Search teams, site guards and relief crews need to watch an area from the air by day and night, and now and then to bring a small parcel to someone they have found. They need a quadcopter surveillance drone with a gimbal camera that two people can set up beside a car.

The customer has chosen the cameras: a 2K day camera with 4x zoom (body 26 mm square, 1.5 W) and a 384 x 288 thermal camera (21 mm square, 0.7 W). Both bodies are 22 mm deep. Crews already own chargers for six-cell lithium-ion packs, 21.6 V nominal. They change packs in the field with gloves on. One visible action must cut the power to all motors.

The maker is a small aircraft workshop with routing, machining, printing and assembly. Suppliers within reach offer moulding, casting, sheet metal, composites, rubber, foam, circuit boards and finishing.

| Need | Target or limit |
|---|---|
| Mass ready to fly, without parcel | 3.25 kg |
| Parcel | 2 kg, 100 x 100 x 80 mm, slung or standing |
| Flight time without parcel | 55 min |
| Ground area, rotors turning | 1.1 x 1.1 m |
| Height | 450 mm |
| Clearance under all but the landing gear | 70 mm |
| View, with the aircraft tilted up to 35° | steady, from straight down to 10° above level |
| Pan | 130° to each side |
| Landing with parcel | 3 g |
| Weather | IP53, air up to 40 °C |
| Pack change | no tools |
| Volume | 120 a year |
| Build cost | €5,500 |
| All tooling together | €12,000 |

---

**What 55 minutes asks of the rotors**

The weight sum comes to about 3.7 kg, not 3.25 kg, so I size everything for 5.7 kg with the parcel. That is 56 N in hover and 168 N in a 3 g landing.

Four 450 mm rotors each lift 30 N at 5,000 rpm for 0.69 N m, by estimate. Thrust and torque follow speed squared. Without a parcel each rotor lifts 9.1 N at about 2,760 rpm for 0.21 N m: 4 x 0.21 x 289 rad/s = 243 W at the shafts. At 80% motor efficiency, plus 20 W for electronics, that is about 325 W. Eighteen 21700 cells hold 324 Wh, so 55 minutes uses 92% of the pack.

**Where everything goes**

| Choice | Taken | Alternative | Why it loses |
|---|---|---|---|
| Rotor | 450 mm | 380 mm | Shaft power rises by 450/380; the pack is flat after 51 min |
| Gimbal | under the nose | under the belly | Some 140 mm more in the stack makes 526 mm; the limit is 450 |
| Pack | in a tray between the legs | under the canopy | Each change would mean lifting the canopy |
| Frame | two flat plates, tubes clamped between | moulded shell | A large mould eats the tooling money |
| Plate | phenolic laminate | carbon sheet | Carbon is several times stiffer but costs more |

The motors stand 490 mm apart across and 544 mm along, which leaves at least 40 mm between neighbouring discs. The parcel has 97 mm between the payload plate and the tray's pad. It hangs in two straps, set 10 mm aft of the middle so that it clears the gimbal's sweep by about 8 mm (the front strap by 4, less the gimbal's sway, still to be worked out), or stands on the pad under one strap.

**Arms that hold a motor upright**

Each arm is an 18 mm carbon tube with a 1 mm wall. Full thrust bends it at the outer root clamp: 30 N x 271 mm = 8.1 N m. Over about 190 mm³, the dowel hole taken off, that is 43 MPa, some 130 at the hole's edge; such tubes bear several hundred.

Split aluminium clamps hold the tubes, and dowels set their angle. The motor's load passes through its plate and two such clamps, so the printed pod below is only a fairing that carries the speed controller. A strip along each side ties the front arm to the rear one. Its bolts pass through flanged sleeves, so that tightening doesn't crush the tube.

**Motors and folding blades**

Each motor gives 0.45 N m continuously. At 320 rpm per volt, the 24 A limit gives 24 x 0.030 = 0.7 N m, just enough for full thrust. Loaded hover at 3,400 rpm takes 0.32 N m. Direct drive therefore suffices for hover, without a reducer. Parcel on the pad and 35° of tilt ask 0.32 x 1.09 / cos 35° = 0.43 N m of the left rear motor, whose heat must be measured.

A blade of about 13 g, centred some 105 mm out, pulls 0.013 x 0.105 x 524² = 375 N. Its root has 8.8 x 4 mm beside the pivot hole: 11 MPa. Bending by lift, and fatigue, have yet to be added. The blade turns on a steel bush between two 7075 bars. The screw clamps the bush, and an O-ring sets the friction.

**Legs that want to spread**

In a 3 g landing each leg takes 84 N, 56 mm outboard of its socket. The 4.7 N m bends the tube to 22 MPa. Landing on the skids' ends could give 84 N x 189 mm = 16 N m, which needs its own sum. A flat tie 25 mm under the frame takes 84 x 56 / 25 = 190 N of spread; I allow 210 N. Spring pins back up the pinch screws at sockets and tray.

**Keeping the picture steady**

Three direct-drive motors turn the head about axes that meet in one point. Pitch runs from -125° to +45°, which is the wanted view plus 35° of tilt either way. The roll motor and yoke hang behind the yaw axis. Their unbalance of about 4.4 kg mm at 35° takes 0.0044 x 9.81 x sin 35° = 0.025 N m of the larger yaw motor's 0.04. A washer balances the pitch motor about the roll axis.

The crank between yaw and roll is aluminium, because nylon is about 40 times less stiff. Rotors turn at up to 59 Hz in hover, the left rear with the parcel on the pad. I estimate the gimbal's first mode at 64 Hz, a thin margin. Holding height at 35° of tilt with the parcel takes up to 59 / √cos 35° = 65 Hz, which would shake the picture. The printed yoke must be made stiffer, perhaps in aluminium; the new mode, mass and yaw load have to be worked out. The mode must also keep clear of 92 Hz, at which the blades, two to a turn, pass in hover without a parcel. Six silicone dampers hang the gimbal from the nose.

**What the main pieces are made of**

| Pieces | Material | Process and what it asks |
|---|---|---|
| Frame, motor, gimbal and payload plates, leg tie | phenolic laminate, 2 mm | routed; rounded inside corners |
| Arms, legs, skids, braces | carbon tube and strip | bought cut and drilled |
| Tube clamps, yaw arm, camera housing | 6061 | milled, anodised; corners to suit cutters |
| Posts, brace sleeves, drum caps | 6061 | turned |
| Hub and cap bars | 7075 | milled |
| Pivot bushes | stainless 303 | turned |
| Canopy, tray, sockets, yoke, covers | PA12 | powder printed; thin ribbed walls, ways out for powder |
| Blades | PA6-GF30 | injection moulded; edges 0.8 mm thick so that they fill |
| Skid caps | EPDM | pressed |
| Gaskets, mat, pads | foam | cut from sheet |
| Distribution board | FR4, four 3 oz layers | etched, varnished |

At 120 aircraft a year most shapes don't repay a mould. Blades do: there are 960 a year, alike in shape and weight, in two hands.

**98 amps, and water**

Four controllers at 24 A plus electronics draw 98 A at most. The pack bears 135 A and its plugs 120 A. The plus lead runs through a loop plug at the tail; pulling it cuts every drive.

Power leads run inside the arms. Gimbal leads run through the 6 mm bores of its motor shafts and through its hollow links, so they twist and don't swing.

Foam under the canopy hugs each lead. A fan blows air over the radio, and the air leaves downward through mesh. At 2.7 m³/h, 10 W warm it by 11 K.

**Building and servicing**

The bottom plate comes first, then sockets, arms, pods and braces. The top deck goes on with its board, then canopy, legs and tray. The gimbal is wired while its arm is open, closed with bonded lids, and snapped into the nose. Propellers go on last, before only the loop plug.

To change a pack, the crew undoes two captive thumb screws, takes off a bar and slides the pack out backwards. The new one finds its socket by itself.

**Check against the brief**

| Target | Verdict |
|---|---|
| 3.25 kg | Missed: about 3.7 kg by estimate, to be weighed. Six cells fewer would save 0.4 kg but fly only some 47 min: will the buyer take 3.7 kg? |
| 2 kg parcel and its size | Room met, but tight: 97 mm high; slung, it must sit 10 mm aft; standing, it clears the left leg by about 2 mm. Four rotors lift 120 N, over twice the loaded weight; to be tested |
| 55 min | To be tested; 8% of the pack in hand |
| 1.1 x 1.1 m | Met: 940 x 994 mm |
| 450 mm high | Met: 386 mm |
| 70 mm clearance | Met: 81 mm under the battery bay |
| View and pan | Ranges met: pitch -125° to +45°, roll ±40°, pan ±150°. Steadiness missed by the sum with the parcel at 35° of tilt, and to be tested |
| 3 g landing | Legs and tie worked out for a level landing; the whole path to be tested |
| IP53, 40 °C | Missed on the ground at 40 °C: the head cuts out and needs more cooling surface. The rest is to be tested |
| 21.6 V pack, changed without tools | Met; the grip with gloves is to be tested |
| Set up by two beside a car | To be tried; the blades unfold by hand |
| One visible cut-off | Met with the rotors still: the loop plug. While they turn, a hand would pass under them: the plug must move outward |
| Build and tooling cost | Not costed; quotes and the hours for 120 a year are needed before release. Phenolic plates, printed nylon and moulds for blades and skid caps alone serve it |

Weak spots:
- The extra mass costs flight time.
- Phenolic plates flex more than carbon.
- The motors' only seals are bearing shields and wire enamel.
- Legs and tray show when the camera looks back, the skids from some 70° of pan when it looks down (will the buyer take that?), and the front rotors when it looks far up against the airframe.
- A parcel on the pad stands 25 mm left and 43 mm aft of the middle, so the left rear rotor works about 9% harder in hover.
- The camera housing may run 33 K over the air on the ground, so long waits in the sun need a trial. In air over some 24 °C such a wait can cost the picture until the head has cooled to 50 °C.

**A head too hot to touch, a picture that may shake**

On the ground in 40 °C air the camera housing would reach 73 °C, which burns a hand and which I don't accept. A temperature switch, glued to its back wall, therefore cuts the head's supply at 60 °C, give or take 3 K, at the cost of the picture. At 63 °C a brief touch is bearable but a grip still burns, so the crew's card says to leave a hot head alone. The head's inertial sensor goes off too; the gimbal controller then holds the head by the motors' encoders.

In flight I estimate 11 K over the air, or 51 °C, which is 6 K under the earliest cut. The trial in the sun must show that the switch opens in time on the ground and stays closed in flight.

The model below doesn't yet have the stiffer yoke, the head's added cooling surface or the loop plug farther out. Its release waits for these three changes, the switch's trial, for the crew's hands, and the quotes, sums and tests left open above. The mass and the skids in the picture wait for the buyer's answers.

design.py (build123d, millimetres) builds the pieces and their assembly, and ends with product, the parts list, where each made piece names the folder of its shop programs. Its other words: bodies: what moves as one, the first standing still; joins: how the copies of a body hold; joints: a tree, each at 0 in the pose drawn; cables: drawn only; order: each copy with the way it comes from, and how far; show: about six seconds of the product at work; carries: the load of its use; yearly: how many are made in a year; spec: the ratings, loads, sizes and flows of such a product; drives: what moves each axis; tools: tool points with their payload; balances: it walks, flies, swims or balances. Part 1 of 4:

FILE: design.py
"""Camera quadcopter with braced carbon arms, folding propellers and a three-axis gimbal. The nose points to -y, its left side to +x."""

import math

from build123d import *


BASE = (Align.CENTER, Align.CENTER, Align.MIN)
HANG = (Align.CENTER, Align.CENTER, Align.MAX)

# Fasteners
M3, M3_CLOSE, M3_CLEAR, M3_CORE, M3_HEAD_ROOM = 3, 3.2, 3.4, 2.5, 6.6
M3_WASHER = (3.2, 7, 0.5)
M2, M2_CLEAR, M2_HEAD_ROOM = 2, 2.4, 4.4
INSERT_D, SMALL_INSERT_D, INSERT_L, INSERT_HOLE_L = 4, 3, 4, 6.5
BOND = 0.4  # on the diameter of a bonded printed seat
LEAD_IN = 0.4
CABLE_BEND = 3.3  # bend radius in diameters
CUP_WASHER_H, CUP_WASHER_SEAT = 3.5, 2
NUT_POCKET, NUT_SUNK = 5.8, 1.5  # a printed hexagon that keeps an M3 nut from turning
DOWEL_D, DOWEL_L, DOWEL_HOLE, DOWEL_OUT = 2, 6, 2.1, 1.8
SPRING_PIN_D, SPRING_PIN_L = 3, 24

# Airframe
MOTOR_X, MOTOR_Y, ARM_Z = 245, 272, 278
TUBE_D, TUBE_BORE, SKID_BORE = 18, 16, 17
PLATE_T, FRAME_GAP = 2, 22
LOW_TOP = ARM_Z - FRAME_GAP / 2
LOW_UNDER = LOW_TOP - PLATE_T
TOP_UNDER = ARM_Z + FRAME_GAP / 2
TOP_TOP = TOP_UNDER + PLATE_T
# Places along an arm count outward from the motor's axis.
ARM_ROOT, ARM_TIP = -315, 20
ROOT_CLAMPS = (-309, -273)
WIRE_SLOT_AT, WIRE_SLOT, EDGING = -79, (24, 10), 1
CLAMP_W, CLAMP_T, CLAMP_SCREW, CLAMP_SPLIT = 30, 5, 12, 0.6
CLAMP_H = (FRAME_GAP - CLAMP_SPLIT) / 2
POST_D, POST_THREAD, POST_CHAMFER = 7, 7.5, 0.3
BRACE_AT, BRACE_W, BRACE_T, BRACE_END, SADDLE_T = -101, 10, 1.5, 11, 1.5
SLEEVE_D, SLEEVE_HOLE, SLEEVE_FLANGE = 6, 6.1, (9, 0.8)
BRACE_X, BRACE_Y = (v + BRACE_AT * math.sqrt(0.5) for v in (MOTOR_X, MOTOR_Y))
BOTTOM_OUTLINE = [(30, -106), (52, -92), (68, -72), (82, -38), (82, -24), (96, -17), (96, 27), (82, 34), (81, 58), (68, 76), (48, 98), (46, 134)]
CANOPY_SCREWS = [(x, y) for x in (-73, 73) for y in (-32, 44)]
MAIN_HOLE, GROMMET_HOLE, GROMMET_BORE, GROMMET_SLIT = (-63, -42), 14, 10, 4.4

# Motor pod, measured from the arm's axis
POD_OUTLINE = [(-34, 17), (-12, 26), (8, 26), (28, 20), (32, 8)]
POD_FOOT = [(9, 27), (27, 27), (37, 11)]
POD_FLOOR, POD_FOOT_Z, POD_FOOT_T, POD_WALL = 2, -21, 1.2, 1
POD_UNDER = -FRAME_GAP / 2 - POD_FLOOR
POD_DECK = FRAME_GAP / 2 + PLATE_T
POD_CLAMPS = (-19, 15.5)
POD_REAR_POSTS, POD_FRONT_POSTS = [(-29, -13.5), (-29, 13.5)], [(24, -16), (24, 16)]
POD_POSTS = POD_REAR_POSTS + POD_FRONT_POSTS
POD_CLAMP_SCREWS = [(u, v) for u in POD_CLAMPS for v in (-CLAMP_SCREW, CLAMP_SCREW)]
POD_RIB_AT, POD_RIB_Y, POD_RIB_D, SIDE_SCREW_D, SIDE_SCREW_CORE, SIDE_SCREW_L, SIDE_SCREW_Z = -1, 25, 6, 2.2, 1.7, 4.5, (-9, 7)
TIE_OUTLINE = [(-85, 13), (-69, 13), (-63, 10.5), (-57, 13), (-52, 13), (-47, 10.5), (-38, 10.5), (-34, 18), (-24, 18)]
TIE_SLOTS, TIE_SLOT, TIE_SLOT_Y, TIE_AT, DECK_TIE_AT = (-74, -54), (15, 3.6), 6, -52, -58
PHASE_D, PHASE_TIE_AT, PHASE_TIE_Y, PHASE_TIE_HOLE = 2.6, -36.5, 4.7, 3.1
ESC_SIZE, ESC_AT, ESC_PLAY, ESC_RIM, ESC_TIE_AT = (36, 20, 6), -12, 0.2, 2, -4

# Outrunner and propeller, measured from the motor's base
BELL_D, BELL_Z0, BELL_Z1, MOTOR_H, SEAT_D = 67, 7, 21, 27, 22
MOTOR_CIRCLE, MOTOR_FOOT_D, MOTOR_FOOT_T = 25, 33, 4
STATOR_D, STATOR_T, STATOR_Z, TEETH, POLES = 60, 7, 14, 24, 28
TOOTH_W, MAGNET_GAP = 2.8, 2
MOTOR_SHAFT, MOTOR_BEARING_D, MOTOR_BEARING_W, MOTOR_BEARINGS = 6, 13, 5, (2, 16)
PILOT_D, HUB_SCREW_Y, PIVOT_R = 4, 7.5, 27
HUB_END_D, HUB_BOSS_D, HUB_BOSS_T, HUB_BAR_T = 11, 22, 6, 3.5
HUB_HOLE, HUB_HOLE_X = 6, 6.5  # lighten the boss, under the cap bar
CAP_BAR_W, CAP_BAR_T, CAP_BOSS_T = 8, 2.5, 3
ROOT_T, ROOT_W, ROOT_L, BUSH_D, BUSH_PLAY, PIVOT_BORE = 4, 14, 15, 5, 0.2, 3.1
WASHER_T, RING_CORD, RING_GAP = 0.3, 1.5, 1.2
BLADE_Z, BUSH_L = WASHER_T + ROOT_T / 2, ROOT_T + 2 * WASHER_T + RING_GAP
# Blade sections: distance from the pivot, leading edge, trailing edge, height of the leading edge, pitch angle, thickness, camber in per cent of the chord
# A rotor lifts 30 N for 0.69 N m at 5000 rpm: four lift 2.2 times the aircraft with its payload, which hovers at 3400 rpm
BLADE_ROWS = [(12, 6, -6, 0, 0, 3, 0), (20, 8, -9, 0.2, 5, 3.2, 0), (28, 13, -17, 1, 12, 3.2, 2), (38, 17, -23, 1.5, 17, 2.8, 4), (50, 17, -25, 1.5, 18, 2.5, 5), (66, 16, -23.5, 1.5, 16, 2.2, 5),
              (86, 15, -21, 1.5, 14, 1.9, 5), (110, 13.5, -18, 1.5, 12, 1.6, 5), (135, 12, -15.5, 1.5, 11, 1.4, 5), (160, 11, -12.5, 1.5, 10, 1.3, 5), (180, 10, -10.5, 1.5, 9, 1.2, 5), (198, 9, -8.5, 1.5, 8.5, 1.2, 5)]
# The control points of a section's face, from its nose to its tail: shares of the chord, of the thickness and of the camber
FOIL = [(0, 0, 0), (0.2, 0.8, 1.2), (0.55, 0.5, 1.45), (1, 0, 0)]
BLADE_EDGE, BLADE_TIP_CUT = 0.8, 3.5  # a thinner nose or tail would not fill in the mould
BLADE_FOLD = (-126, 134)  # back to the hub bar, forward to the side of the hub screw's head
# Name, side, end, hub angle, fold of its blades, sense (1 turns anticlockwise from above)
ROTORS = [("front right", -1, -1, -28, 0, 1), ("rear left", 1, 1, -32, 0, 1), ("front left", 1, -1, -2, 38, -1), ("rear right", -1, 1, 18, 0, -1)]

# Canopy: half outlines, and their heights above the top plate
SKIRT = [(19, -111), (53, -92), (69, -72), (81, -36), (82, 34), (72, 78), (55, 102), (44, 118), (26, 118), (16, 110)]
SHOULDER = [(12, -86), (32, -73), (43, -57), (50, -33), (50, 34), (50, 70), (47, 76), (42, 78), (30, 78), (23, 77)]
ROOF = [(10, -79), (27, -67), (37, -53), (43, -30), (43, 34), (43, 65), (41, 70), (37, 72), (29, 72), (22, 71)]
SKIRT_DROP, SKIRT_H, SHOULDER_H, ROOF_H, CANOPY_WALL = 1.5, 49, 78, 85, 0.8
MAT_T, MAT_SQUEEZE, LEDGE_W, CANOPY_BOSS, CANOPY_RIBS = 2, 0.5, 4, (8, 9), (-100, -54, -16, 6, 27, 60, 90)
PUCK_D, PUCK_H, PUCK_Y, PUCK_SUNK, PUCK_SCREW = 64, 16, -5, 6, 18
PUCK_GASKET, GASKET_T, GASKET_GROOVE = (48, 56), 3, 2
PUCK_PLAY, DRAIN_D, DRAIN_X, DRAIN_END = 0.3, 3, 12, (84, 73)
PUCK_LEAD_D, PUCK_LEAD_Z, PUCK_LEAD_Y, ROOF_SLOT, ROOF_SLOT_Y = 3.5, 3.3, PUCK_Y + PUCK_D / 2 + 21, (14, 7), PUCK_Y + PUCK_D / 2 + 17.5

# Avionics
BOARD_L, BOARD_W, BOARD_T, BOARD_R, BOARD_HOLES, BOARD_LIFT, BOARD_Y = 84, 64, 1.6, 3, 45, 5, -3
BOARD_TOP = TOP_TOP + BOARD_LIFT + BOARD_T
BOARD_SCREWS = [(x * BOARD_HOLES / 2, y * BOARD_HOLES / 2) for x in (-1, 1) for y in (-1, 1)]
MAIN_PAD_X, MAIN_PAD_Y, MAIN_PAD_HOLE, MAIN_MOUTH, MAIN_AXIS = -30, {"plus": -1, "minus": -11}, 4.2, 24.6, 5.5  # a right-angle EC5 plug
MOTOR_PAD_X, MOTOR_PAD_Y, MOTOR_PAD_HOLE, MOTOR_PLUG_H = {"plus": 8, "minus": 13}, 27, 1.8, 10  # four XT30 sockets
PILOT_PLUG, RADIO_PLUG, GIMBAL_PLUG = (37, 0), (37, 15), (37, -15)
PILOT_SIZE, PILOT_FOAM, PILOT_SOCKET_Y = (38, 56, 16), 3, 17
SHELF_POSTS, SHELF_H = [(x, BOARD_Y + y) for x, y in BOARD_SCREWS], 20
RADIO_SIZE, RADIO_Y, RADIO_LIFT, RADIO_FOOT, COAX_Y, RADIO_SOCKETS = (54, 64, 16), 74, 15, 2, 58, (72, 84)
RADIO_SCREWS = [(x, RADIO_Y + y) for x in (-21, 21) for y in (-26, 26)]
# A fan draws air up through the deck on to the radio's fins; it passes board and flight controller and leaves downward through two outlets, which are also the barometer's static ports.
# With 2.7 m3/h through the water-repellent meshes, 10 W warm the air by 11 K, and the radio stays about 20 K over the day
FAN_Y, FAN_SIDE, FAN_T, FAN_PITCH, FAN_BORE, FAN_HUB, FAN_ARM, FAN_BLADES = 81, 30, 10, 24, 27.6, 16, 1.8, 7
FAN_SCREWS = [(-FAN_PITCH / 2, FAN_Y - FAN_PITCH / 2), (FAN_PITCH / 2, FAN_Y + FAN_PITCH / 2)]
OUTLETS, OUTLET, MESH_LAP, MESH_T = [(-55, -47), (55, -47)], (18, 24), 3, 0.2
RECEIVER_SIZE, RECEIVER_AT = (34, 22, 12), (-27, 122)
# Where leads rise through the top plate and the mat
ARM_RISER, MAIN_RISER_Y, GIMBAL_RISER_Y, COAX_RISER, RECEIVER_RISER = (42.5, 12), -87, -93, (56, 50), (32, 88)
MAIN_D, SPLICE_D, SPLICE_L, SPLICE_GRIP = 3.6, 7, 22, 8  # 10 AWG thin-wall aircraft wire, M22759/16, and its splice to the blue lead
LEAD_D, LEAD_X, LEAD_Y0, LEAD_Y1, LEAD_CLAMP_Y, LEAD_SCREW = 5, 4.5, 88, 152, 101, 13
ANTENNA_AT, ANTENNA_Z, ANTENNA_L, COAX_Z = -129, -19, 135, -12
SMA_D, SMA_L, JACK_BODY, JACK_H, FERRULE_D, FERRULE_L = 6.35, 6.5, 7, 9, 3.2, 12  # the 1/4-36 thread of an SMA jack, its square body and its crimp ferrule

# Landing gear; lengths along a leg count from the skid's axis
SKID_X, SKID_Y, SKID_Z, SKID_L, LEG_SPLAY = 131, 5, 12, 378, 12.5
LEG_START, LEG_END, TEE_TOP, TEE_BOLT, TEE_FLAT, TEE_L = 11, 250, 56, 31, 11, 46
SKID_CAP_L, SKID_CAP_END, SKID_CAP_GRIP = 27, 4, TUBE_D - 0.8
LEG_TOP = (LOW_UNDER - SKID_Z) / math.cos(math.radians(LEG_SPLAY))
SOCKET_X = SKID_X - LEG_TOP * math.sin(math.radians(LEG_SPLAY))
SOCKET_FLANGE, SOCKET_D, SOCKET_L, SOCKET_LUG, SOCKET_PIN = 4, 24, 40, 6, -34
SOCKET_INNER, SOCKET_OUTER = [(-14, -16), (-14, 16)], [(15, -16), (15, 16)]
PINCH_X, PINCH_Z, SLIT, LEG_TIE_W = (-8.5, -18.5), -25, 1.2, 9
COLLAR_AT, COLLAR_L, COLLAR_D, COLLAR_LUG, COLLAR_SCREW = 123, 18, 23, 6, 14.5
COLLAR_X, COLLAR_Z = SKID_X - COLLAR_AT * math.sin(math.radians(LEG_SPLAY)), SKID_Z + COLLAR_AT * math.cos(math.radians(LEG_SPLAY))
WRAP_AT, WRAP_W, BRAID_TIE_AT, BRAID_TIE_REACH = 96, 12, 110.5, 17

# Tray, measured from its underside
TRAY_Z, TRAY_WALL, THIN_WALL, TRAY_SIDE_H, TRAY_LIP_H = 91, 1, 0.8, 26, 22
TRAY_OUTLINE = [(65, -75), (66, -58), (84, -34), (84, 98), (76, 107)]
TRAY_EAR_X, TRAY_EAR_Y, TRAY_EAR_Z, TRAY_EAR_D, HANGER_T = 85.5, 14, 13, 9, 3
TRAY_FRONT_POSTS, TRAY_REAR_POSTS = [(x, -38) for x in (-67, -46, 46, 67)], [(-26, 101), (26, 101)]
CORNER_POSTS, INNER_POSTS, CORNER_WASHER = TRAY_FRONT_POSTS[::3], TRAY_FRONT_POSTS[1:3], (3.2, 9, 0.8)
TRAY_POST_TOP, CORNER_POST_L, INNER_POST_L, COVER_TOP, COVER_SKIRT, COVER_SINK = 35, 30, 25, 41, 14, 2.2
COVER_OUTLINE = [(24, -35), (24, -58), (85, -58), (85, 108)]
# Eighteen 21700 cells: two long, and five and four across in two nested layers
BATTERY_SIZE, BATTERY_FRONT, BATTERY_Z, BATTERY_PLAY = (109, 145, 41), -33.5, -9, 0.4
BATTERY_REAR, BAY_X, BAY_TOP = BATTERY_FRONT + BATTERY_SIZE[1], BATTERY_SIZE[0] / 2 + BATTERY_PLAY, BATTERY_Z + BATTERY_SIZE[2] + BATTERY_PLAY
BAY_RAIL, COVER_RIBS, BAR_X, BAR_Z, BAR_W, THUMB_L, KEEPER_CORD = 2.5, (14, 33, 52, 71), 60, 13, 10, 8, 1
# Foam pads, squeezed by a third, hold the pack against two lands in the bay's right wall and down on its floor with 10 N each, and forward on the sill with 18 N each
BAY_PAD, BAY_PAD_ROOM, SIDE_PAD_Y, SIDE_PAD_Z, TOP_PADS = (10, 20, 2), 1.4, (-21, 99), 0.5, [(-44, -21), (44, -21)]
BAR_PAD, BAR_PAD_ROOM, BAR_PAD_X, BAR_DEPTH = (10, 20, 3), 2, 47, 8
PAD_SIZE, PAD_AT = (74, 64, 3), (25, 43)
PLUG_X, PLUG_Z, PLUG_L, PLUG_SCREW, PLUG_FLANGE, CONTACT_D, CONTACT_L = -14, 16, 14, 14, 1.2, 6.5, 5
EC5_HALF, EC5_NOSE, EC5_PITCH, EC5_PIN = [(-10.5, 5), (7, 5), (10.5, 2)], 8, 10, 5  # the keyed section of an EC5 plug
PLUG_AT = (PLUG_X, BATTERY_FRONT - PLUG_L / 2 - 1, PLUG_Z - EC5_HALF[0][1])

# Payload carrier
CARRIER_X, CARRIER_Y, CARRIER_H, CARRIER_T = 48, 55, 31, 3
LANYARD_X, LANYARD_BOSS = 42, 6
CARRIER_SCREWS = [(x, y) for x in (-CARRIER_X, CARRIER_X) for y in (-CARRIER_Y, CARRIER_Y)]
CARRIER_Z = LOW_UNDER - CARRIER_H - PLATE_T
STRAP_X, STRAP_Y, STRAP_W, STRAP_T, STRAP_SAG, STRAP_SLOT = 30, -36, 18, 1.2, 38, 4

# Gimbal, measured from the point where its three axes meet
GIMBAL_Y, GIMBAL_Z = -134, 165
NOSE_W, NOSE_FRONT, NOSE_REAR = 60, -173, -76
NOSE_BOLTS, NOSE_POSTS = [(-20, -82), (20, -82)], [(-20, -99), (20, -99)]
DAMPERS, DAMPER_HOLE, DAMPER_GAP, DAMPER_LIP = [(x, y) for x in (-23, 23) for y in (-165, -142, -119)], 6, 10, 1.5
SAFETY_DAMPERS, SAFETY_SLACK = DAMPERS[2::3], 2.5
GIMBAL_PLATE_Z = LOW_TOP - DAMPER_GAP - PLATE_T
GM_D, GM_L, YAW_GM_L, GM_CIRCLE, GM_SHAFT, GM_BORE, GM_BEARING_D = 28, 13, 18, 19, 7, 6, 11
BASE_PILOT, ROTOR_PILOT, GM_PILOT_L, PRINT_FIT, GM_SOCKET_R, GM_WINDOW = 13, 8, 1, 0.2, 10.5, (3.6, 6)
WEB, CUP_WALL, CUP_CAP_T, CUP_CAP_SPIGOT, SKIRT_BORE, HARNESS_HOLE, CUP_DRAIN = 1.5, 1, 0.8, 1.5, 29.5, 10, 1.5
YAW_BASE, YAW_SKIRT, YAW_CUP, YAW_CUP_D, YAW_SPACER_D, YAW_SPACER_RINGS = 85, 79, (57, 73), 35, 32, (82.5, 86.5)
ROLL_FACE, ROLL_CUP, ROLL_CUP_D = 61, (64, 84), 32.5
YAW_ARM_W, YAW_ARM_NECK, YAW_ARM_BEND = 16, 70, 8
YAW_ARM_TOP, YAW_ARM_UNDER = [(0, 70), (34, 70), (ROLL_CUP[1], 25), (ROLL_CUP[1], 0)], [(0, YAW_CUP[0]), (24, YAW_CUP[0]), (YAW_ARM_NECK, 22), (YAW_ARM_NECK, 0)]
ARM_BLEND, ARM_CORNER = 5, 3.2  # the cutters' radii where the arm meets its cups
ARM_WALL, ARM_FLOOR, ARM_LEDGE, ARM_ROOM_ENDS = 1.5, 0.8, 0.7, (19.2, 17.6)  # the arm's hollow ends at that y and that z
LID_T, LID_SUNK, LID_PLAY = 0.8, 0.5, 0.15
CUP_WAY_D, CUP_WAY_W, CUP_WAY_REACH, CUP_WAY_SUNK = 16, 5, 5.2, 2.5  # the window from each cup into the arm
YOKE_H, YOKE_INNER, YOKE_OUTER, YOKE_FRONT, YOKE_REAR = 20, 30.5, 40.5, 45.5, 60.5
YOKE_SKIN, YOKE_WAY, YOKE_LEADS, HEAD_LEADS = 1.3, 6.5, (37.8, 53), 15.6  # where the leads run along the yoke and through the head
DRUM_D, DRUM_BORE, DRUM_CAP_H, HEAD_FACE, HEAD_GAP, DRUM_SEAM = 32, 29, 3.5, 22, 1.3, 27.5
DRUM_CAP_CHAMFER, DRUM_CAP_SPIGOT, DRUM_CAP_RECESS, DRUM_CAP_SKIN = 1, 1, 27, 0.8
IDLER_D, IDLER_SEAT, IDLER_W, IDLER_X, IDLER_PIN, IDLER_PIN_L, IDLER_PIN_SUNK = 9, 9.03, 4, 24.5, 4, 10, 1
TRIM_WEIGHT = (8.4, 24, 2)  # a large washer in the idler's cap balances the pitch motor about the roll axis
PITCH_RANGE = (-125, 45)  # from straight down to 10 over level, with the aircraft tilted 35 degrees either way
YAW_LUG_W, YAW_LUG_TOP, STOP_AT, STOP_R, STOP_SLOT = 8, 77.8, 215, 10, 6.2  # the yaw lugs; the place of the pitch stop screw, and its slot's width
PITCH_STOP = (STOP_AT - PITCH_RANGE[1] - 1, STOP_AT - PITCH_RANGE[0] + 1)
# Head sections: distance behind the pitch axis, width, height, corner radius
HEAD_RIM, HEAD_WALL, HEAD_FRONT = -20, 1.2, -24
HEAD_ROWS = [(13.5, 44, 58, 14), (21, 41.5, 53, 16), (28, 36, 43.5, 15.5), (34, 27, 30, 12), (38, 14, 15, 6.5)]
HEAD_BACK, IDLER_WALL, POCKET_H, POCKET_R = 11.2, 4, 56, 13
HEAD_PILLARS, DOME_SEAT, DOME_SPIGOT, HEAD_WAY = [(16, 14), (-14, -18)], 14, 4, 6
DOME_LIP, DOME_FLANGE, DOME_GASKET_T, DOME_GROOVE = 0.8, 2.8, 2, 1.4
BEZEL_SPIGOT, BEZEL_SPIGOT_T, BEZEL_GROOVE, BEZEL_RELIEF = 3.5, 1.4, (0.5, 2), 1
HOOD_D, HEAT_RING_D, BEZEL_PANEL, BEZEL_POCKET = 31, 13, 0.4, [(9, -8), (14, -20), (17.5, -14), (17.5, -3)]
RIBBON_X, RIBBON_SLOT, RIBBON_SOCKET_Y, RIBBON_SOCKET_H = -15.5, (27, 3.5), 5, 2
DAY_RIBBON, HEAT_RIBBON, DAY_BODY, HEAT_BODY = (6, 11.5), (-9, 6.5), 26, 21  # each ribbon's place in height and its width, and the cameras' sides
DAY_Z, DAY_BARREL, HEAT_Z, HEAT_BARREL, CAMERA_FRONT, CAMERA_BACK = 11, 22, -15, 10, -12, 10
LENS_GASKET_T, LENS_GASKET_GRIP, ENCODER_T = 2, 0.5, 1.6
CAMERA_SCREWS = [(x, z) for z in (16, -16) for x in (-7, 7)]
TEMP_SWITCH, TEMP_SWITCH_AT = (6, 12, 3), (14, -13)  # on the bulkhead's back, beside the camera board
ENCODER_SIZE, CONTROLLER_SIZE, CONTROLLER_Y = (20, 40), (34, 23, 7), -24.5
GIMBAL_SOCKETS, UPLINK_X = [-14.5, -9.5, -6, -2.5, 1], 11  # along the controller's back

PODS = [Pos(x * MOTOR_X, y * MOTOR_Y, ARM_Z) * Rot(0, 0, math.degrees(math.atan2(y, x))) for _, x, y, *_ in ROTORS]
ROOT_SCREWS = [tuple((pod * Pos(u, v)).position)[:2] for pod in PODS for u in ROOT_CLAMPS for v in (-CLAMP_SCREW, CLAMP_SCREW)]
FRAME_POSTS, SOCKET_BOLTS = ([(side * (SOCKET_X + x), SKID_Y + y) for side in (1, -1) for x, y in holes] for holes in (SOCKET_INNER, SOCKET_OUTER))
LEAD_SCREWS = [(-LEAD_SCREW, LEAD_CLAMP_Y), (LEAD_SCREW, LEAD_CLAMP_Y)]
ROOT_DOWELS = [tuple((pod * Pos(u, 0)).position)[:2] for pod in PODS for u in ROOT_CLAMPS]
DECK_SCREWS = ROOT_SCREWS + FRAME_POSTS + NOSE_POSTS


def both_sides(half):
    """A whole outline from its +x half."""
    return half + [(-x, y) for x, y in reversed(half)]


def both_flanks(half):
    """A whole outline from its +y half."""
    return [(x, -y) for x, y in half] + half[::-1]


def inset(outline, by):
    """An anticlockwise outline with every side moved inward."""
    corners = [Vector(p) for p in outline]
    inward = [Vector(0, 0, 1).cross(b - a).normalized() for a, b in zip(corners, corners[1:] + corners[:1])]
    return [tuple(p + (m + n) * (by / (1 + m.dot(n))))[:2] for p, m, n in zip(corners, inward[-1:] + inward, inward)]


def rounded(outline, radius):
    with BuildSketch() as sketch:
        Polygon(*outline, align=None)
        fillet(sketch.vertices(), radius)
    return sketch.sketch


def lead_in(d):
    """Chamfers the mouth of a bore at each current location, whose z points out of it."""
    Cone(d / 2 - LEAD_IN, d / 2 + LEAD_IN, 2 * LEAD_IN, align=HANG, mode=Mode.SUBTRACT)


def nut_pocket():
    """The room for an M3 nut, sunk in a face whose normal is z."""
    with BuildPart() as room:
        with BuildSketch(Plane.XY.offset(-NUT_SUNK)):
            RegularPolygon(NUT_POCKET / 2, 6, major_radius=False)
        extrude(amount=NUT_SUNK + 6)
    return room.part


def channel(corners, d, radius):
    """A round cable way along a line with rounded corners."""
    with BuildPart() as way:
        with BuildLine() as line:
            FilletPolyline(*corners, radius=radius)
        with BuildSketch(Plane(corners[0], z_dir=Vector(corners[1]) - Vector(corners[0]))):
            Circle(d / 2)
        sweep(path=line.wire())
    return way.part


# ---------------------------------------------------------------- flat plates


def make_bottom_plate():
    with BuildPart() as plate:
        with BuildSketch():
            add(rounded(both_sides(BOTTOM_OUTLINE), 5))
            with Locations(*ROOT_SCREWS, *FRAME_POSTS, *SOCKET_BOLTS, *NOSE_BOLTS, *NOSE_POSTS, *CARRIER_SCREWS, *LEAD_SCREWS):
                Circle(M3_CLEAR / 2, mode=Mode.SUBTRACT)
            with Locations(*ROOT_DOWELS):
                Circle(DOWEL_HOLE / 2, mode=Mode.SUBTRACT)
            with Locations(*CANOPY_SCREWS):  # for the driver
                Circle(3.75, mode=Mode.SUBTRACT)
            with Locations(MAIN_HOLE):  # the main leads, with their plugs on, are laid in through the slit
                Circle(GROMMET_HOLE / 2, mode=Mode.SUBTRACT)
                Rectangle(30, GROMMET_SLIT, align=(Align.MAX, Align.CENTER), mode=Mode.SUBTRACT)
            with Locations((-MAIN_HOLE[0], MAIN_HOLE[1])):  # under the left air outlet
                Circle(GROMMET_HOLE / 2, mode=Mode.SUBTRACT)
            for (x, y), size in [((0, 5), (100, 24)), ((0, -26), (76, 22)), ((0, 32), (80, 14)), ((0, -59), (20, 32)), ((0, 82), (66, 24)), ((0, 55), (20, 20)), ((0, -92), (12, 22)),
                                 ((18, 119), (46, 20)), ((-27, 120), (26, 14))]:
                with Locations((x, y)):
                    RectangleRounded(*size, 5, mode=Mode.SUBTRACT)
        extrude(amount=PLATE_T)
    return plate.part


def deck_outline():
    return rounded(inset(both_sides(SKIRT), CANOPY_WALL + 0.6), 4)


def make_top_plate():
    with BuildPart() as plate:
        with BuildSketch():
            add(deck_outline())
            with Locations(*DECK_SCREWS, *SHELF_POSTS, *RADIO_SCREWS, *CANOPY_SCREWS, *LEAD_SCREWS, *FAN_SCREWS):
                Circle(M3_CLEAR / 2, mode=Mode.SUBTRACT)
            with Locations((0, FAN_Y)):
                Circle(FAN_BORE / 2, mode=Mode.SUBTRACT)
            for (x, y), size in [((-42, BOARD_Y), (26, 50)), ((42, BOARD_Y), (26, 50)), ((0, BOARD_Y), (32, 56)), ((0, -82), (56, 26)), ((-27, 82), (16, 24)), ((27, 82), (16, 24)), ((0, -50), (22, 26)), ((0, 47), (22, 32)),
                                 ((-55, 44), (20, 28)), ((55, 44), (20, 28)), *[(outlet, (20, 26)) for outlet in OUTLETS]]:  # cable ways, air and lightness
                with Locations((x, y)):
                    RectangleRounded(*size, 6, mode=Mode.SUBTRACT)
            with Locations((0, 105)), GridLocations(72, 1, 2, 1):
                Circle(6, mode=Mode.SUBTRACT)
            with Locations((0, SKID_Y)), GridLocations(142, 1, 2, 1):
                SlotOverall(54, 8, rotation=90, mode=Mode.SUBTRACT)
        extrude(amount=PLATE_T)
    return plate.part


def make_deck_mat():
    # Self-adhesive closed-cell foam shuts the top plate's windows but for the cooling air, hugs each lead and seals under the canopy's ledge
    # The knife slits that let the plugs through are left off
    with BuildPart() as mat:
        with BuildSketch():
            add(deck_outline())
            with Locations(*DECK_SCREWS, *SHELF_POSTS, *RADIO_SCREWS, *LEAD_SCREWS):
                Circle(3.1, mode=Mode.SUBTRACT)
            with Locations(*[(x + math.copysign(CANOPY_BOSS[0] / 2, x), y) for x, y in CANOPY_SCREWS]):
                SlotCenterToCenter(*CANOPY_BOSS, mode=Mode.SUBTRACT)
            with Locations((0, BOARD_Y)), GridLocations(2 * ARM_RISER[0], 2 * ARM_RISER[1], 2, 2):
                SlotOverall(6.6, 2.4, rotation=90, mode=Mode.SUBTRACT)
            with Locations((0, GIMBAL_RISER_Y)):
                SlotOverall(6.6, 2.2, mode=Mode.SUBTRACT)
            with Locations((0, FAN_Y)):
                RectangleRounded(FAN_SIDE, FAN_SIDE, 2.5, mode=Mode.SUBTRACT)
            with Locations(*OUTLETS):
                RectangleRounded(*OUTLET, 5, mode=Mode.SUBTRACT)
            for point, d in [((-MAIN_PAD_Y["plus"], MAIN_RISER_Y + 0.7), LEAD_D + 0.6), ((-MAIN_PAD_Y["minus"], MAIN_RISER_Y), MAIN_D + 0.2), (RECEIVER_RISER, 2), (COAX_RISER, 2.2), ((-COAX_RISER[0], COAX_RISER[1]), 2.2)]:
                with Locations(point):
                    Circle(d / 2, mode=Mode.SUBTRACT)
        extrude(amount=MAT_T)
    return mat.part


def make_motor_plate():
    with BuildPart() as plate:
        with BuildSketch():
            add(rounded(both_flanks(POD_OUTLINE), 4))
            Circle(6, mode=Mode.SUBTRACT)  # under the shaft's circlip
            with PolarLocations(MOTOR_CIRCLE / 2, 4, 45):
                Circle(M3_CLEAR / 2, mode=Mode.SUBTRACT)
            with Locations(*POD_POSTS, *POD_CLAMP_SCREWS):
                Circle(M3_CLEAR / 2, mode=Mode.SUBTRACT)
            with Locations((-1, -18), (-1, 18)):  # air for the windings
                SlotOverall(19, 9, mode=Mode.SUBTRACT)
            with Locations((-23, 0), (23, 0)):
                SlotOverall(14, 10, rotation=90, mode=Mode.SUBTRACT)
        extrude(amount=PLATE_T)
    return plate.part


def make_tie_plate():
    with BuildPart() as plate:
        with BuildSketch():
            add(rounded(both_flanks(TIE_OUTLINE), 4))
            with Locations(*[(u, v) for u in TIE_SLOTS for v in (-TIE_SLOT_Y, TIE_SLOT_Y)]):
                SlotOverall(*TIE_SLOT, mode=Mode.SUBTRACT)
            with Locations(*POD_REAR_POSTS):
                Circle(M3_CLEAR / 2, mode=Mode.SUBTRACT)
            with Locations((PHASE_TIE_AT, -PHASE_TIE_Y), (PHASE_TIE_AT, PHASE_TIE_Y)):
                Circle(PHASE_TIE_HOLE / 2, mode=Mode.SUBTRACT)
        extrude(amount=PLATE_T)
    return plate.part


def make_nose_plate():
    with BuildPart() as plate:
        with BuildSketch():
            with Locations((0, (NOSE_FRONT + NOSE_REAR) / 2)):
                RectangleRounded(NOSE_W, NOSE_REAR - NOSE_FRONT, 4)
            with Locations(*DAMPERS):
                Circle(DAMPER_HOLE / 2, mode=Mode.SUBTRACT)
            with Locations(*NOSE_BOLTS, *NOSE_POSTS):
                Circle(M3_CLEAR / 2, mode=Mode.SUBTRACT)
            with Locations((0, -94)):  # gimbal harness
                RectangleRounded(24, 26, 5, mode=Mode.SUBTRACT)
        extrude(amount=PLATE_T)
    return plate.part


def make_gimbal_plate():
    with BuildPart() as plate:
        with BuildSketch():
            with Locations((0, NOSE_FRONT - GIMBAL_Y)):
                RectangleRounded(NOSE_W, 64, 4, align=(Align.CENTER, Align.MIN))
            with Locations((0, CONTROLLER_Y)):
                RectangleRounded(26, 15, 5, mode=Mode.SUBTRACT)
            with Locations(*[(x, y - GIMBAL_Y) for x, y in DAMPERS]):
                Circle(DAMPER_HOLE / 2, mode=Mode.SUBTRACT)
            Circle(HARNESS_HOLE / 2, mode=Mode.SUBTRACT)
            with Locations((0, GM_SOCKET_R)):  # over the yaw motor's socket
                Circle(GM_WINDOW[1] / 2, mode=Mode.SUBTRACT)
            with PolarLocations(GM_CIRCLE / 2, 3, -90):
                Circle(M2_CLEAR / 2, mode=Mode.SUBTRACT)
        extrude(amount=PLATE_T)
    return plate.part


def make_payload_plate():
    with BuildPart() as plate:
        with BuildSketch():
            RectangleRounded(2 * CARRIER_X + 12, 2 * CARRIER_Y + 12, 5)
            with Locations(*CARRIER_SCREWS):
                Circle(M3_CLEAR / 2, mode=Mode.SUBTRACT)
            with GridLocations(2 * STRAP_X, 2 * abs(STRAP_Y), 2, 2):
                RectangleRounded(STRAP_SLOT, STRAP_W + 4, 1.5, mode=Mode.SUBTRACT)
            RectangleRounded(2 * CARRIER_X - 4, 38, 8, mode=Mode.SUBTRACT)
            with GridLocations(1, 2 * abs(STRAP_Y) + 4, 1, 2):
                RectangleRounded(42, 26, 6, mode=Mode.SUBTRACT)
        extrude(amount=PLATE_T)
    return plate.part


def make_leg_tie():
    # Takes the legs' spread in a landing, 210 N at 3 g, so that the bottom plate isn't bent by it
    with BuildPart() as plate:
        with BuildSketch():
            SlotCenterToCenter(2 * (SOCKET_X + PINCH_X[0]), LEG_TIE_W)
            with Locations(*[(side * (SOCKET_X + x), 0) for side in (-1, 1) for x in PINCH_X]):
                Circle(M3_CLOSE / 2, mode=Mode.SUBTRACT)
        extrude(amount=PLATE_T)
    return plate.part


def make_shelf():
    with BuildPart() as plate:
        with BuildSketch():
            edge, waist = BOARD_HOLES / 2 + 4.5, PILOT_SIZE[0] / 2
            add(rounded(both_sides([(edge, -edge), (edge, 9 - edge), (waist, 12 - edge), (waist, edge - 12), (edge, edge - 9), (edge, edge)]), 3))
            with Locations(*BOARD_SCREWS):
                Circle(M3_CLEAR / 2, mode=Mode.SUBTRACT)
            RectangleRounded(22, 34, 5, mode=Mode.SUBTRACT)
        extrude(amount=PLATE_T)
    return plate.part


# ---------------------------------------------------------------- arms and pods


def make_arm_tube():
    with BuildPart() as tube:
        with BuildSketch(Plane.YZ.offset(ARM_ROOT)):
            Circle(TUBE_D / 2)
            Circle(TUBE_BORE / 2, mode=Mode.SUBTRACT)
        extrude(amount=ARM_TIP - ARM_ROOT)
        with Locations((BRACE_AT, 0)):
            Cylinder(SLEEVE_HOLE / 2, 2 * TUBE_D, mode=Mode.SUBTRACT)
        with BuildSketch():
            with Locations((WIRE_SLOT_AT, 0)):
                SlotOverall(*WIRE_SLOT)
            with Locations((ROOT_CLAMPS[0], 0), (POD_CLAMPS[0], 0)):  # the dowels that set the arm in the frame and the motor upright on it
                Circle(DOWEL_HOLE / 2)
            with Locations((ROOT_CLAMPS[1], 0)):
                SlotOverall(DOWEL_HOLE + 1, DOWEL_HOLE)
        extrude(amount=-TUBE_D, mode=Mode.SUBTRACT)
    return tube.part


def clamp_half(hole):
    """Half a tube clamp, with the tube's axis along z and its split face toward -y."""
    with BuildPart() as half:
        with BuildSketch():
            with Locations((0, FRAME_GAP / 2 - CLAMP_H / 2)):
                RectangleRounded(CLAMP_W, CLAMP_H, 1)
            Circle(TUBE_D / 2, mode=Mode.SUBTRACT)
        extrude(amount=CLAMP_T / 2, both=True)
        with Locations(Plane.XZ), GridLocations(2 * CLAMP_SCREW, 1, 2, 1):
            Cylinder(hole / 2, 2 * FRAME_GAP, mode=Mode.SUBTRACT)
    return half.part


def make_clamp_base():
    with BuildPart() as base:
        add(clamp_half(M3_CLEAR))
        with Locations(Plane.XZ):  # the dowel's seat
            Cylinder(DOWEL_D / 2, 2 * FRAME_GAP, mode=Mode.SUBTRACT)
    return base.part


def make_clamp_cap():
    return clamp_half(M3)


def make_post():
    with BuildPart() as post:
        Cylinder(POST_D / 2, FRAME_GAP, align=BASE)
        chamfer(post.edges().filter_by(GeomType.CIRCLE), POST_CHAMFER)
        Cylinder(M3_CORE / 2, FRAME_GAP, align=BASE, mode=Mode.SUBTRACT)
        with Locations((0, 0, 0), (0, 0, FRAME_GAP - POST_THREAD)):
            Cylinder(M3 / 2, POST_THREAD, align=BASE, mode=Mode.SUBTRACT)
    return post.part


def make_pod_base():
    # A fairing that carries the speed controller. The motor's load goes from its plate to the arm through the metal clamps alone
    floor_top, foot = -FRAME_GAP / 2, both_flanks([(10, 21), (27, 19.5), (30.5, 8)])
    seat_end, seat_side = ESC_AT + ESC_SIZE[0] / 2 + ESC_PLAY, ESC_SIZE[1] / 2 + ESC_PLAY
    with BuildPart() as pod:
        with BuildSketch(Plane.XY.offset(POD_UNDER)):
            add(rounded(both_flanks(POD_OUTLINE), 4))
        extrude(amount=POD_FLOOR)
        with BuildSketch(Plane.XY.offset(floor_top)):  # side walls
            Polygon(*inset(both_flanks(POD_OUTLINE), 0.4), align=None)
            Polygon(*inset(both_flanks(POD_OUTLINE), 0.4 + POD_WALL), align=None, mode=Mode.SUBTRACT)
            with Locations((-3, 0)):
                Rectangle(42, 60, mode=Mode.INTERSECT)
        extrude(amount=FRAME_GAP - 0.5)
        with BuildSketch(Plane.XY.offset(FRAME_GAP / 2 - 2)):  # fingers prop the walls' tops against the clamps
            with Locations(*[(u, 0) for u in POD_CLAMPS]):
                Rectangle(1.2, 60)
            Rectangle(60, CLAMP_W, mode=Mode.SUBTRACT)
            Polygon(*inset(both_flanks(POD_OUTLINE), POD_WALL), align=None, mode=Mode.INTERSECT)
        extrude(amount=-3)
        with Locations((POD_RIB_AT, -POD_RIB_Y, POD_UNDER), (POD_RIB_AT, POD_RIB_Y, POD_UNDER)):  # upright ribs
            Cylinder(POD_RIB_D / 2, FRAME_GAP + 1, align=BASE)
        with Locations(*[Plane((POD_RIB_AT, side * (POD_RIB_Y + POD_RIB_D / 2 - 1), z), z_dir=(0, side, 0)) for side in (-1, 1) for z in SIDE_SCREW_Z]):  # two sunk screws in each
            Cylinder(2.3, 2, align=BASE, mode=Mode.SUBTRACT)
            Cylinder(SIDE_SCREW_CORE / 2, POD_RIB_D, align=HANG, mode=Mode.SUBTRACT)
        with BuildSketch(Plane.XY.offset(POD_UNDER)):  # the foot under the nose
            Polygon(*foot, align=None)
        extrude(amount=POD_FOOT_Z - POD_UNDER)
        with BuildSketch(Plane.XY.offset(POD_FOOT_Z)):
            add(rounded(both_flanks(POD_FOOT), 3))
        extrude(amount=POD_FOOT_T)
        for x, y, angle in [(30, 0, 0), (29.5, 8, 15), (29.5, -8, -15), (24.5, 19, 65), (24.5, -19, -65), (13, 20, 90), (13, -20, -90)]:
            with BuildSketch(Pos(x, y, POD_FOOT_Z + 1) * Rot(90, angle, 0)):
                Polygon((0, 0), (6, 0), (6, 2), (1.5, 8.5), (0, 8.5), align=None)
            extrude(amount=0.8, both=True)
        with BuildSketch(Plane.XY.offset(POD_UNDER)):  # the foot is hollow
            Polygon(*inset(foot, POD_WALL), align=None)
        extrude(amount=-10, mode=Mode.SUBTRACT)
        with BuildSketch(Plane.XY.offset(POD_UNDER)):  # a rim on three sides of the speed controller
            with Locations((seat_end + POD_WALL, 0)):
                Rectangle(22, 2 * (seat_side + POD_WALL), align=(Align.MAX, Align.CENTER))
            with Locations((seat_end, 0)):
                Rectangle(22, 2 * seat_side, align=(Align.MAX, Align.CENTER), mode=Mode.SUBTRACT)
        extrude(amount=-ESC_RIM)
        with Locations(*POD_POSTS):
            Cylinder(M3_CLEAR / 2, 50, mode=Mode.SUBTRACT)
        with BuildSketch(Plane.XY.offset(POD_UNDER)):  # drains, and room for the clamps' screws and dowel
            with Locations(*[(-2, side * (seat_side + POD_WALL + 5.5)) for side in (-1, 1)]):
                RectangleRounded(22, 11, 3)
            with Locations(*POD_CLAMP_SCREWS):
                Circle(M3_HEAD_ROOM / 2)
            with Locations((POD_CLAMPS[0], 0)):
                Circle((DOWEL_D + BOND) / 2)
            with Locations((22, 0)):
                RectangleRounded(12, 15, 3)
            with Locations((ESC_TIE_AT - 1, 0)):
                RectangleRounded(18, 14, 3)
        extrude(amount=POD_FLOOR, mode=Mode.SUBTRACT)
        with BuildSketch(Plane.XY.offset(POD_UNDER)):
            with Locations(*POD_FRONT_POSTS):
                Circle(M3_HEAD_ROOM / 2 - 0.2)
        extrude(amount=-10, mode=Mode.SUBTRACT)
    return pod.part


def make_tube_plug():
    with BuildPart() as plug:
        with BuildSketch(Plane.YZ.offset(1.5)):
            Polygon((-6, -10.5), (6, -10.5), (6.5, 2), (9.5, 9), (7, 9), (0, 4), (-7, 9), (-9.5, 9), (-6.5, 2), align=None)
        extrude(amount=10)
        fillet(plug.faces().sort_by(Axis.X)[-1].edges(), 0.8)
        with Locations(Plane.YZ):
            Cylinder(TUBE_D / 2, 1.5, align=BASE)
            Cylinder((TUBE_BORE - BOND) / 2, 6, align=HANG)
            Cylinder(TUBE_BORE / 2 - 1.2, 6, align=HANG, mode=Mode.SUBTRACT)
        with Locations((0, 0, -1.5)):
            Box(20, 8, 7, mode=Mode.SUBTRACT)
        chamfer(plug.edges().group_by(Axis.X)[0].sort_by(SortBy.LENGTH)[-1], 0.5)
    return plug.part


def make_brace():
    with BuildPart() as brace:
        with BuildSketch():
            RectangleRounded(2 * (BRACE_Y + BRACE_END), BRACE_W, 1.5)
            with GridLocations(2 * BRACE_Y, 1, 2, 1):
                Circle(M3_CLEAR / 2, mode=Mode.SUBTRACT)
        extrude(amount=BRACE_T)
    return brace.part


def make_brace_sleeve():
    # Its shank takes the brace bolt's squeeze through the arm, and the arm lies between its flange and the saddle
    with BuildPart() as sleeve:
        Cylinder(SLEEVE_FLANGE[0] / 2, SLEEVE_FLANGE[1], align=BASE)
        Cylinder(SLEEVE_D / 2, TUBE_D + SADDLE_T, align=HANG)
        chamfer(sleeve.edges().group_by(Axis.Z)[0], POST_CHAMFER)
        Cylinder(M3_CLOSE / 2, 3 * TUBE_D, mode=Mode.SUBTRACT)
    return sleeve.part


def make_brace_saddle():
    with BuildPart() as saddle:
        with BuildSketch(Plane.XY.offset(-TUBE_D / 2 - SADDLE_T)):
            RectangleRounded(12, 12, 2)
            Circle((SLEEVE_D + BOND) / 2, mode=Mode.SUBTRACT)
        extrude(amount=SADDLE_T + 2)
        with Locations(Plane.YZ):
            Cylinder(TUBE_D / 2, 20, mode=Mode.SUBTRACT)
    return saddle.part


def make_antenna_clip():
    with BuildPart() as relief:  # the sleeve is bonded at its ends and along its keel
        with BuildSketch():
            Polygon((-10, 0), (-10, 10.1), (-50, 9.5), (-50, 0), align=None)
        revolve(axis=Axis.X)
        Box(130, 7, TUBE_D, align=HANG, mode=Mode.SUBTRACT)
    with BuildPart() as clip:
        with BuildSketch():
            Polygon((8, 0), (8, 10.5), (-2, 10.5), (-3, 12), (-8, 12), (-9, 11), (-58, 10.2), (-58, 0), align=None)
        revolve(axis=Axis.X)
        with BuildSketch(Plane.XZ):  # the keel over the coaxial lead
            Polygon((0, -5), (-56, -5), (-56, -14.2), (-20, -17), (0, ANTENNA_Z + 1), align=None)
        extrude(amount=3.5, both=True)
        Cylinder(7, -ANTENNA_Z, align=HANG)
        with Locations(Plane.YZ):
            Cylinder((TUBE_D + BOND) / 2, 130, mode=Mode.SUBTRACT)
        add(relief.part, mode=Mode.SUBTRACT)
        with Locations(Plane((-58, 0, 0), z_dir=(-1, 0, 0))):
            lead_in(TUBE_D + BOND)
        with Locations((0, 0, COAX_Z + FERRULE_D / 2)):  # the jack and its lead are laid in from below
            Box(60, FERRULE_D + BOND, -ANTENNA_Z, align=(Align.MAX, Align.CENTER, Align.MAX), mode=Mode.SUBTRACT)
        with Locations((0, 0, ANTENNA_Z)):
            Box(JACK_BODY + BOND, JACK_BODY + BOND, JACK_H, align=BASE, mode=Mode.SUBTRACT)
    return clip.part


def make_lead_clamp():
    # Two of these grip the tail leads and space the plates
    with BuildPart() as clamp:
        with BuildSketch():
            RectangleRounded(2 * LEAD_SCREW + 8, 8, 3)
            with GridLocations(2 * LEAD_SCREW, 1, 2, 1):
                Circle(M3_CLEAR / 2, mode=Mode.SUBTRACT)
        extrude(amount=-FRAME_GAP / 2)
        with Locations(Plane.XZ), GridLocations(2 * LEAD_X, 1, 2, 1):
            Cylinder(LEAD_D / 2 - 0.4, 10, mode=Mode.SUBTRACT)
        with Locations((0, 0, -FRAME_GAP / 2)):
            Box(2 * LEAD_SCREW - 8, 8, FRAME_GAP / 4, align=BASE, mode=Mode.SUBTRACT)
    return clamp.part

# ---------------------------------------------------------------- propellers


def make_hub_bar():
    with BuildPart() as bar:
        with BuildSketch(Plane.XY.offset(HUB_BOSS_T - HUB_BAR_T)) as plan:
            SlotCenterToCenter(2 * PIVOT_R, HUB_END_D)
            Circle(HUB_BOSS_D / 2)
            fillet([v for v in plan.vertices() if abs(v.X) < HUB_BOSS_D / 2 - 0.5], 10)
        extrude(amount=HUB_BAR_T)
        Cylinder(HUB_BOSS_D / 2 - 0.5, HUB_BOSS_T, align=BASE)
        Cylinder(PILOT_D / 2, HUB_BOSS_T, align=BASE, mode=Mode.SUBTRACT)
        with GridLocations(1, 2 * HUB_SCREW_Y, 1, 2):
            Cylinder(M3_CLEAR / 2, HUB_BOSS_T, align=BASE, mode=Mode.SUBTRACT)
        with GridLocations(2 * PIVOT_R, 1, 2, 1):
            Cylinder(M3 / 2, HUB_BOSS_T, align=BASE, mode=Mode.SUBTRACT)
        with GridLocations(2 * HUB_HOLE_X, 1, 2, 1):
            Cylinder(HUB_HOLE / 2, HUB_BOSS_T, align=BASE, mode=Mode.SUBTRACT)
    return bar.part


def make_cap_bar():
    with BuildPart() as bar:
        with BuildSketch(Plane.XY.offset(CAP_BOSS_T - CAP_BAR_T)) as plan:
            Rectangle(2 * PIVOT_R, CAP_BAR_W)
            with GridLocations(2 * PIVOT_R, 1, 2, 1):
                Circle(HUB_END_D / 2)
            fillet([v for v in plan.vertices() if abs(abs(v.Y) - CAP_BAR_W / 2) < 0.01], 10)
        extrude(amount=CAP_BAR_T)
        with GridLocations(2 * PIVOT_R, 1, 2, 1):
            Cylinder(HUB_END_D / 2 - 0.5, CAP_BOSS_T, align=BASE)
            Cylinder(PIVOT_BORE / 2, CAP_BOSS_T, align=BASE, mode=Mode.SUBTRACT)
    return bar.part


def make_pivot_bush():
    # The screw clamps this bush solid; the blade turns on it, between washers that an O-ring, squeezed by a fifth, presses with about 30 N
    with BuildPart() as bush:
        Cylinder(BUSH_D / 2, BUSH_L, align=BASE)
        Cylinder(PIVOT_BORE / 2, BUSH_L, align=BASE, mode=Mode.SUBTRACT)
    return bush.part


def aerofoil(sense):
    """A cambered, twisted wing along +x, with a round nose."""
    with BuildPart() as part:
        for x, lead, trail, high, pitch, thick, camber in BLADE_ROWS:
            chord, slope = lead - trail, math.tan(math.radians(pitch))
            upper, lower = ([Vector(sense * (lead - chord * along), high + chord * (arch * camber / 100 - along * slope) + side * (full * (thick - BLADE_EDGE) + BLADE_EDGE / 2))
                             for along, full, arch in FOIL] for side in (1, -1))
            nose = [face[0] + (face[0] - face[1]).normalized() * 0.7 * BLADE_EDGE for face in (lower, upper)]
            with BuildSketch(Plane.YZ.offset(x)):
                with BuildLine():
                    Bezier(*upper)
                    Line(upper[-1], lower[-1])
                    Bezier(*lower[::-1])
                    Bezier(lower[0], *nose, upper[0])
                make_face()
        loft()
    return part.part


def blade(sense):
    # The blades of a rotor are weighed and paired to 0.02 g, and the rotor is balanced on a mandrel by sanding the heavier tip
    with BuildPart() as part:
        add(aerofoil(sense))
        tip, lead, trail = BLADE_ROWS[-1][:3]
        with BuildSketch():
            for y, way in ((sense * lead, sense), (sense * trail, -sense)):
                Polygon((tip + 1, y - way * (BLADE_TIP_CUT + 1)), (tip + 1, y + way * 2), (tip - BLADE_TIP_CUT - 2, y + way * 2), align=None)
        extrude(amount=10, both=True, mode=Mode.SUBTRACT)
        with BuildSketch():
            with Locations((ROOT_L / 2, 0)):
                SlotCenterToCenter(ROOT_L, ROOT_W)
        extrude(amount=ROOT_T / 2, both=True)
        Cylinder((BUSH_D + BUSH_PLAY) / 2, 2 * ROOT_T, mode=Mode.SUBTRACT)
    return part.part


def make_blade_ccw():
    return blade(1)


def make_blade_cw():
    return blade(-1)


# ---------------------------------------------------------------- canopy


def make_canopy():
    skirt, shoulder, roof = both_sides(SKIRT), both_sides(SHOULDER), both_sides(ROOF)
    outside = [(skirt, -SKIRT_DROP, 0), (skirt, SKIRT_H, 0), (shoulder, SHOULDER_H, 0), (roof, ROOF_H, 0)]
    inside = [(skirt, -SKIRT_DROP, CANOPY_WALL), (skirt, SKIRT_H - 0.4, CANOPY_WALL), (shoulder, SHOULDER_H - 0.6, 0.6), (roof, ROOF_H - CANOPY_WALL, 0.4)]
    # The puck's well drains aft through a duct
    inlet, outlet = Vector(DRAIN_X, PUCK_Y + PUCK_D / 2 - 4, ROOF_H - PUCK_SUNK + 1), Vector(DRAIN_X, *DRAIN_END)
    drain = Plane(inlet, z_dir=outlet - inlet)
    with BuildPart() as duct:
        for outline, z, _ in outside[1:]:
            with BuildSketch(Plane.XY.offset(z)):
                Polygon(*inset(outline, CANOPY_WALL / 2), align=None)
        loft(ruled=True)
        with Locations(drain * Pos(0, 0, -1)):
            Cylinder(DRAIN_D / 2 + CANOPY_WALL, (outlet - inlet).length + 10, align=BASE, mode=Mode.INTERSECT)
    with BuildPart() as canopy:
        for rings, mode in ((outside, Mode.ADD), (inside, Mode.SUBTRACT)):
            for outline, z, wall in rings:
                with BuildSketch(Plane.XY.offset(z)):
                    Polygon(*inset(outline, wall), align=None)
            loft(ruled=True, mode=mode)
        with BuildSketch():  # screw bosses
            with Locations(*[(x + math.copysign(CANOPY_BOSS[0] / 2, x), y) for x, y in CANOPY_SCREWS]):
                SlotCenterToCenter(*CANOPY_BOSS)
            Polygon(*inset(skirt, CANOPY_WALL / 2), align=None, mode=Mode.INTERSECT)
        extrude(amount=INSERT_HOLE_L + 1.5)
        with BuildSketch(Plane.XY.offset(MAT_T - MAT_SQUEEZE)):  # the ledge that presses the mat and stiffens the skirt
            Polygon(*inset(skirt, CANOPY_WALL / 2), align=None)
            Polygon(*inset(skirt, LEDGE_W), align=None, mode=Mode.SUBTRACT)
        extrude(amount=CANOPY_WALL)
        with BuildSketch(Plane.XY.offset(MAT_T)):  # upright ribs on the ledge bear a hand's grip
            with Locations(*[(0, y) for y in CANOPY_RIBS]):
                Rectangle(200, CANOPY_WALL)
            Polygon(*inset(skirt, CANOPY_WALL / 2), align=None, mode=Mode.INTERSECT)
            Polygon(*inset(skirt, LEDGE_W - 0.3), align=None, mode=Mode.SUBTRACT)
        extrude(amount=SKIRT_H - MAT_T - 0.5)
        with Locations(*CANOPY_SCREWS):
            Cylinder(INSERT_D / 2, INSERT_HOLE_L, align=BASE, mode=Mode.SUBTRACT)
        add(duct.part)
        with Locations((0, PUCK_Y, ROOF_H)):  # the well for the puck
            Cylinder(PUCK_D / 2 + PUCK_PLAY + CANOPY_WALL, PUCK_SUNK + CANOPY_WALL, align=HANG)
            with GridLocations(2 * PUCK_SCREW, 1, 2, 1):
                Cylinder(4.5, PUCK_SUNK + PLATE_T, align=HANG)
            Cylinder(PUCK_D / 2 + PUCK_PLAY, PUCK_SUNK, align=HANG, mode=Mode.SUBTRACT)
            with GridLocations(2 * PUCK_SCREW, 1, 2, 1):
                Cylinder(M3_CLEAR / 2, 20, mode=Mode.SUBTRACT)
        for grow, mode in ((CANOPY_WALL, Mode.ADD), (0, Mode.SUBTRACT)):  # the gasket's groove
            with BuildSketch(Plane((0, PUCK_Y, ROOF_H - PUCK_SUNK))):
                Circle(PUCK_GASKET[1] / 2 + 0.5 + grow)
                Circle(PUCK_GASKET[0] / 2 - 0.5 - grow, mode=Mode.SUBTRACT)
            extrude(amount=-GASKET_GROOVE - grow, mode=mode)
        with Locations(drain):
            Cylinder(DRAIN_D / 2, (outlet - inlet).length + 10, align=BASE, mode=Mode.SUBTRACT)
        with BuildSketch(Plane((0, ROOF_SLOT_Y, ROOF_H))):
            SlotOverall(*ROOF_SLOT, rotation=90)
        extrude(amount=-2 * CANOPY_WALL, mode=Mode.SUBTRACT)
    return canopy.part


def make_puck_gasket():
    # Closed-cell foam, squeezed by a third, keeps rain from the puck's screw holes
    with BuildPart() as gasket:
        with BuildSketch():
            Circle(PUCK_GASKET[1] / 2)
            Circle(PUCK_GASKET[0] / 2, mode=Mode.SUBTRACT)
        extrude(amount=GASKET_T)
    return gasket.part


# ---------------------------------------------------------------- landing gear and carriers


def make_leg_tube():
    with BuildPart() as tube:
        with BuildSketch(Plane.XY.offset(LEG_START)):
            Circle(TUBE_D / 2)
            Circle(TUBE_BORE / 2, mode=Mode.SUBTRACT)
        extrude(amount=LEG_END - LEG_START)
        with Locations(Plane((0, 0, TEE_BOLT), z_dir=(1, 0, 0))):
            Cylinder(M3_CLEAR / 2, 2 * TUBE_D, mode=Mode.SUBTRACT)
        with Locations(Plane.XZ), Locations((0, COLLAR_AT), (0, LEG_TOP + SOCKET_PIN)):  # the pins that carry the tray and hang the leg
            Cylinder(SPRING_PIN_D / 2, 2 * TUBE_D, mode=Mode.SUBTRACT)
    return tube.part


def make_skid_tube():
    with BuildPart() as tube:
        Cylinder(TUBE_D / 2, SKID_L)
        Cylinder(SKID_BORE / 2, SKID_L, mode=Mode.SUBTRACT)
    return tube.part


def make_skid_cap():
    with BuildPart() as cap:
        with Locations((0, 0, SKID_CAP_END)):
            Cylinder(SKID_Z, SKID_CAP_L, align=HANG)
        fillet(cap.edges().group_by(Axis.Z)[-1], 5)
        Cylinder(SKID_CAP_GRIP / 2, SKID_CAP_L, align=HANG, mode=Mode.SUBTRACT)
        Cone(7.5, 6, 1.5, align=BASE, mode=Mode.SUBTRACT)  # dished inside the tube's rim
    return cap.part


def make_tee_joint():
    with BuildPart() as tee:
        with Locations(Plane.XZ):
            Cylinder(SKID_Z - 0.2, TEE_L)
        chamfer(tee.edges().filter_by(GeomType.CIRCLE), 0.8)
        for z, across, along in [(2, 10.6, 20), (11, 11, 14.5), (17, 11.2, 12.3), (24, 11.4, 11.5)]:  # the branch flares into the sleeve
            with BuildSketch(Plane.XY.offset(z)):
                Ellipse(along, across, rotation=90)
        loft()
        with Locations((0, 0, 23)):
            Cylinder(11.6, TEE_TOP - 23, align=BASE)
        with Locations(Plane.XZ):
            Cylinder((TUBE_D + BOND) / 2, TEE_L, mode=Mode.SUBTRACT)
        with BuildSketch(Plane.XZ):  # relieved under the skid, where nothing bears
            Circle(TUBE_D / 2 + 1.2)
            Rectangle(TEE_L, TEE_L, align=(Align.CENTER, Align.MAX), mode=Mode.INTERSECT)
        extrude(amount=TEE_L / 4, both=True, mode=Mode.SUBTRACT)
        with Locations((0, 0, LEG_START)):
            Cylinder((TUBE_D + BOND) / 2, TEE_TOP, align=BASE, mode=Mode.SUBTRACT)
        with Locations((0, 0, TEE_TOP - 5)):  # relieved between the bolt and the mouth
            Cylinder(TUBE_D / 2 + 1, 15, align=HANG, mode=Mode.SUBTRACT)
        with BuildSketch(Plane.XY.offset(LEG_START)):  # a tongue inside the leg takes the bolt's squeeze
            Circle((TUBE_BORE - BOND) / 2)
            Rectangle(TUBE_D, 6.5, mode=Mode.INTERSECT)
        extrude(amount=TEE_BOLT + 5 - LEG_START)
        with Locations((0, 0, LEG_START + 1)):
            Box(TUBE_BORE - 6, TUBE_BORE - 8, TEE_BOLT - LEG_START - 6, align=BASE, mode=Mode.SUBTRACT)
        with Locations((0, 0, TEE_TOP), *[Plane((0, side * TEE_L / 2, 0), z_dir=(0, side, 0)) for side in (-1, 1)]):
            lead_in(TUBE_D + BOND)
        for side in (-1, 1):
            with Locations(Plane((side * TEE_FLAT, 0, TEE_BOLT), z_dir=(side, 0, 0))):
                Cylinder(3.5, 3, align=BASE, mode=Mode.SUBTRACT)
        with Locations(Plane((0, 0, TEE_BOLT), z_dir=(1, 0, 0))):
            Cylinder(M3_CLEAR / 2, 2 * TUBE_D, mode=Mode.SUBTRACT)
    return tee.part
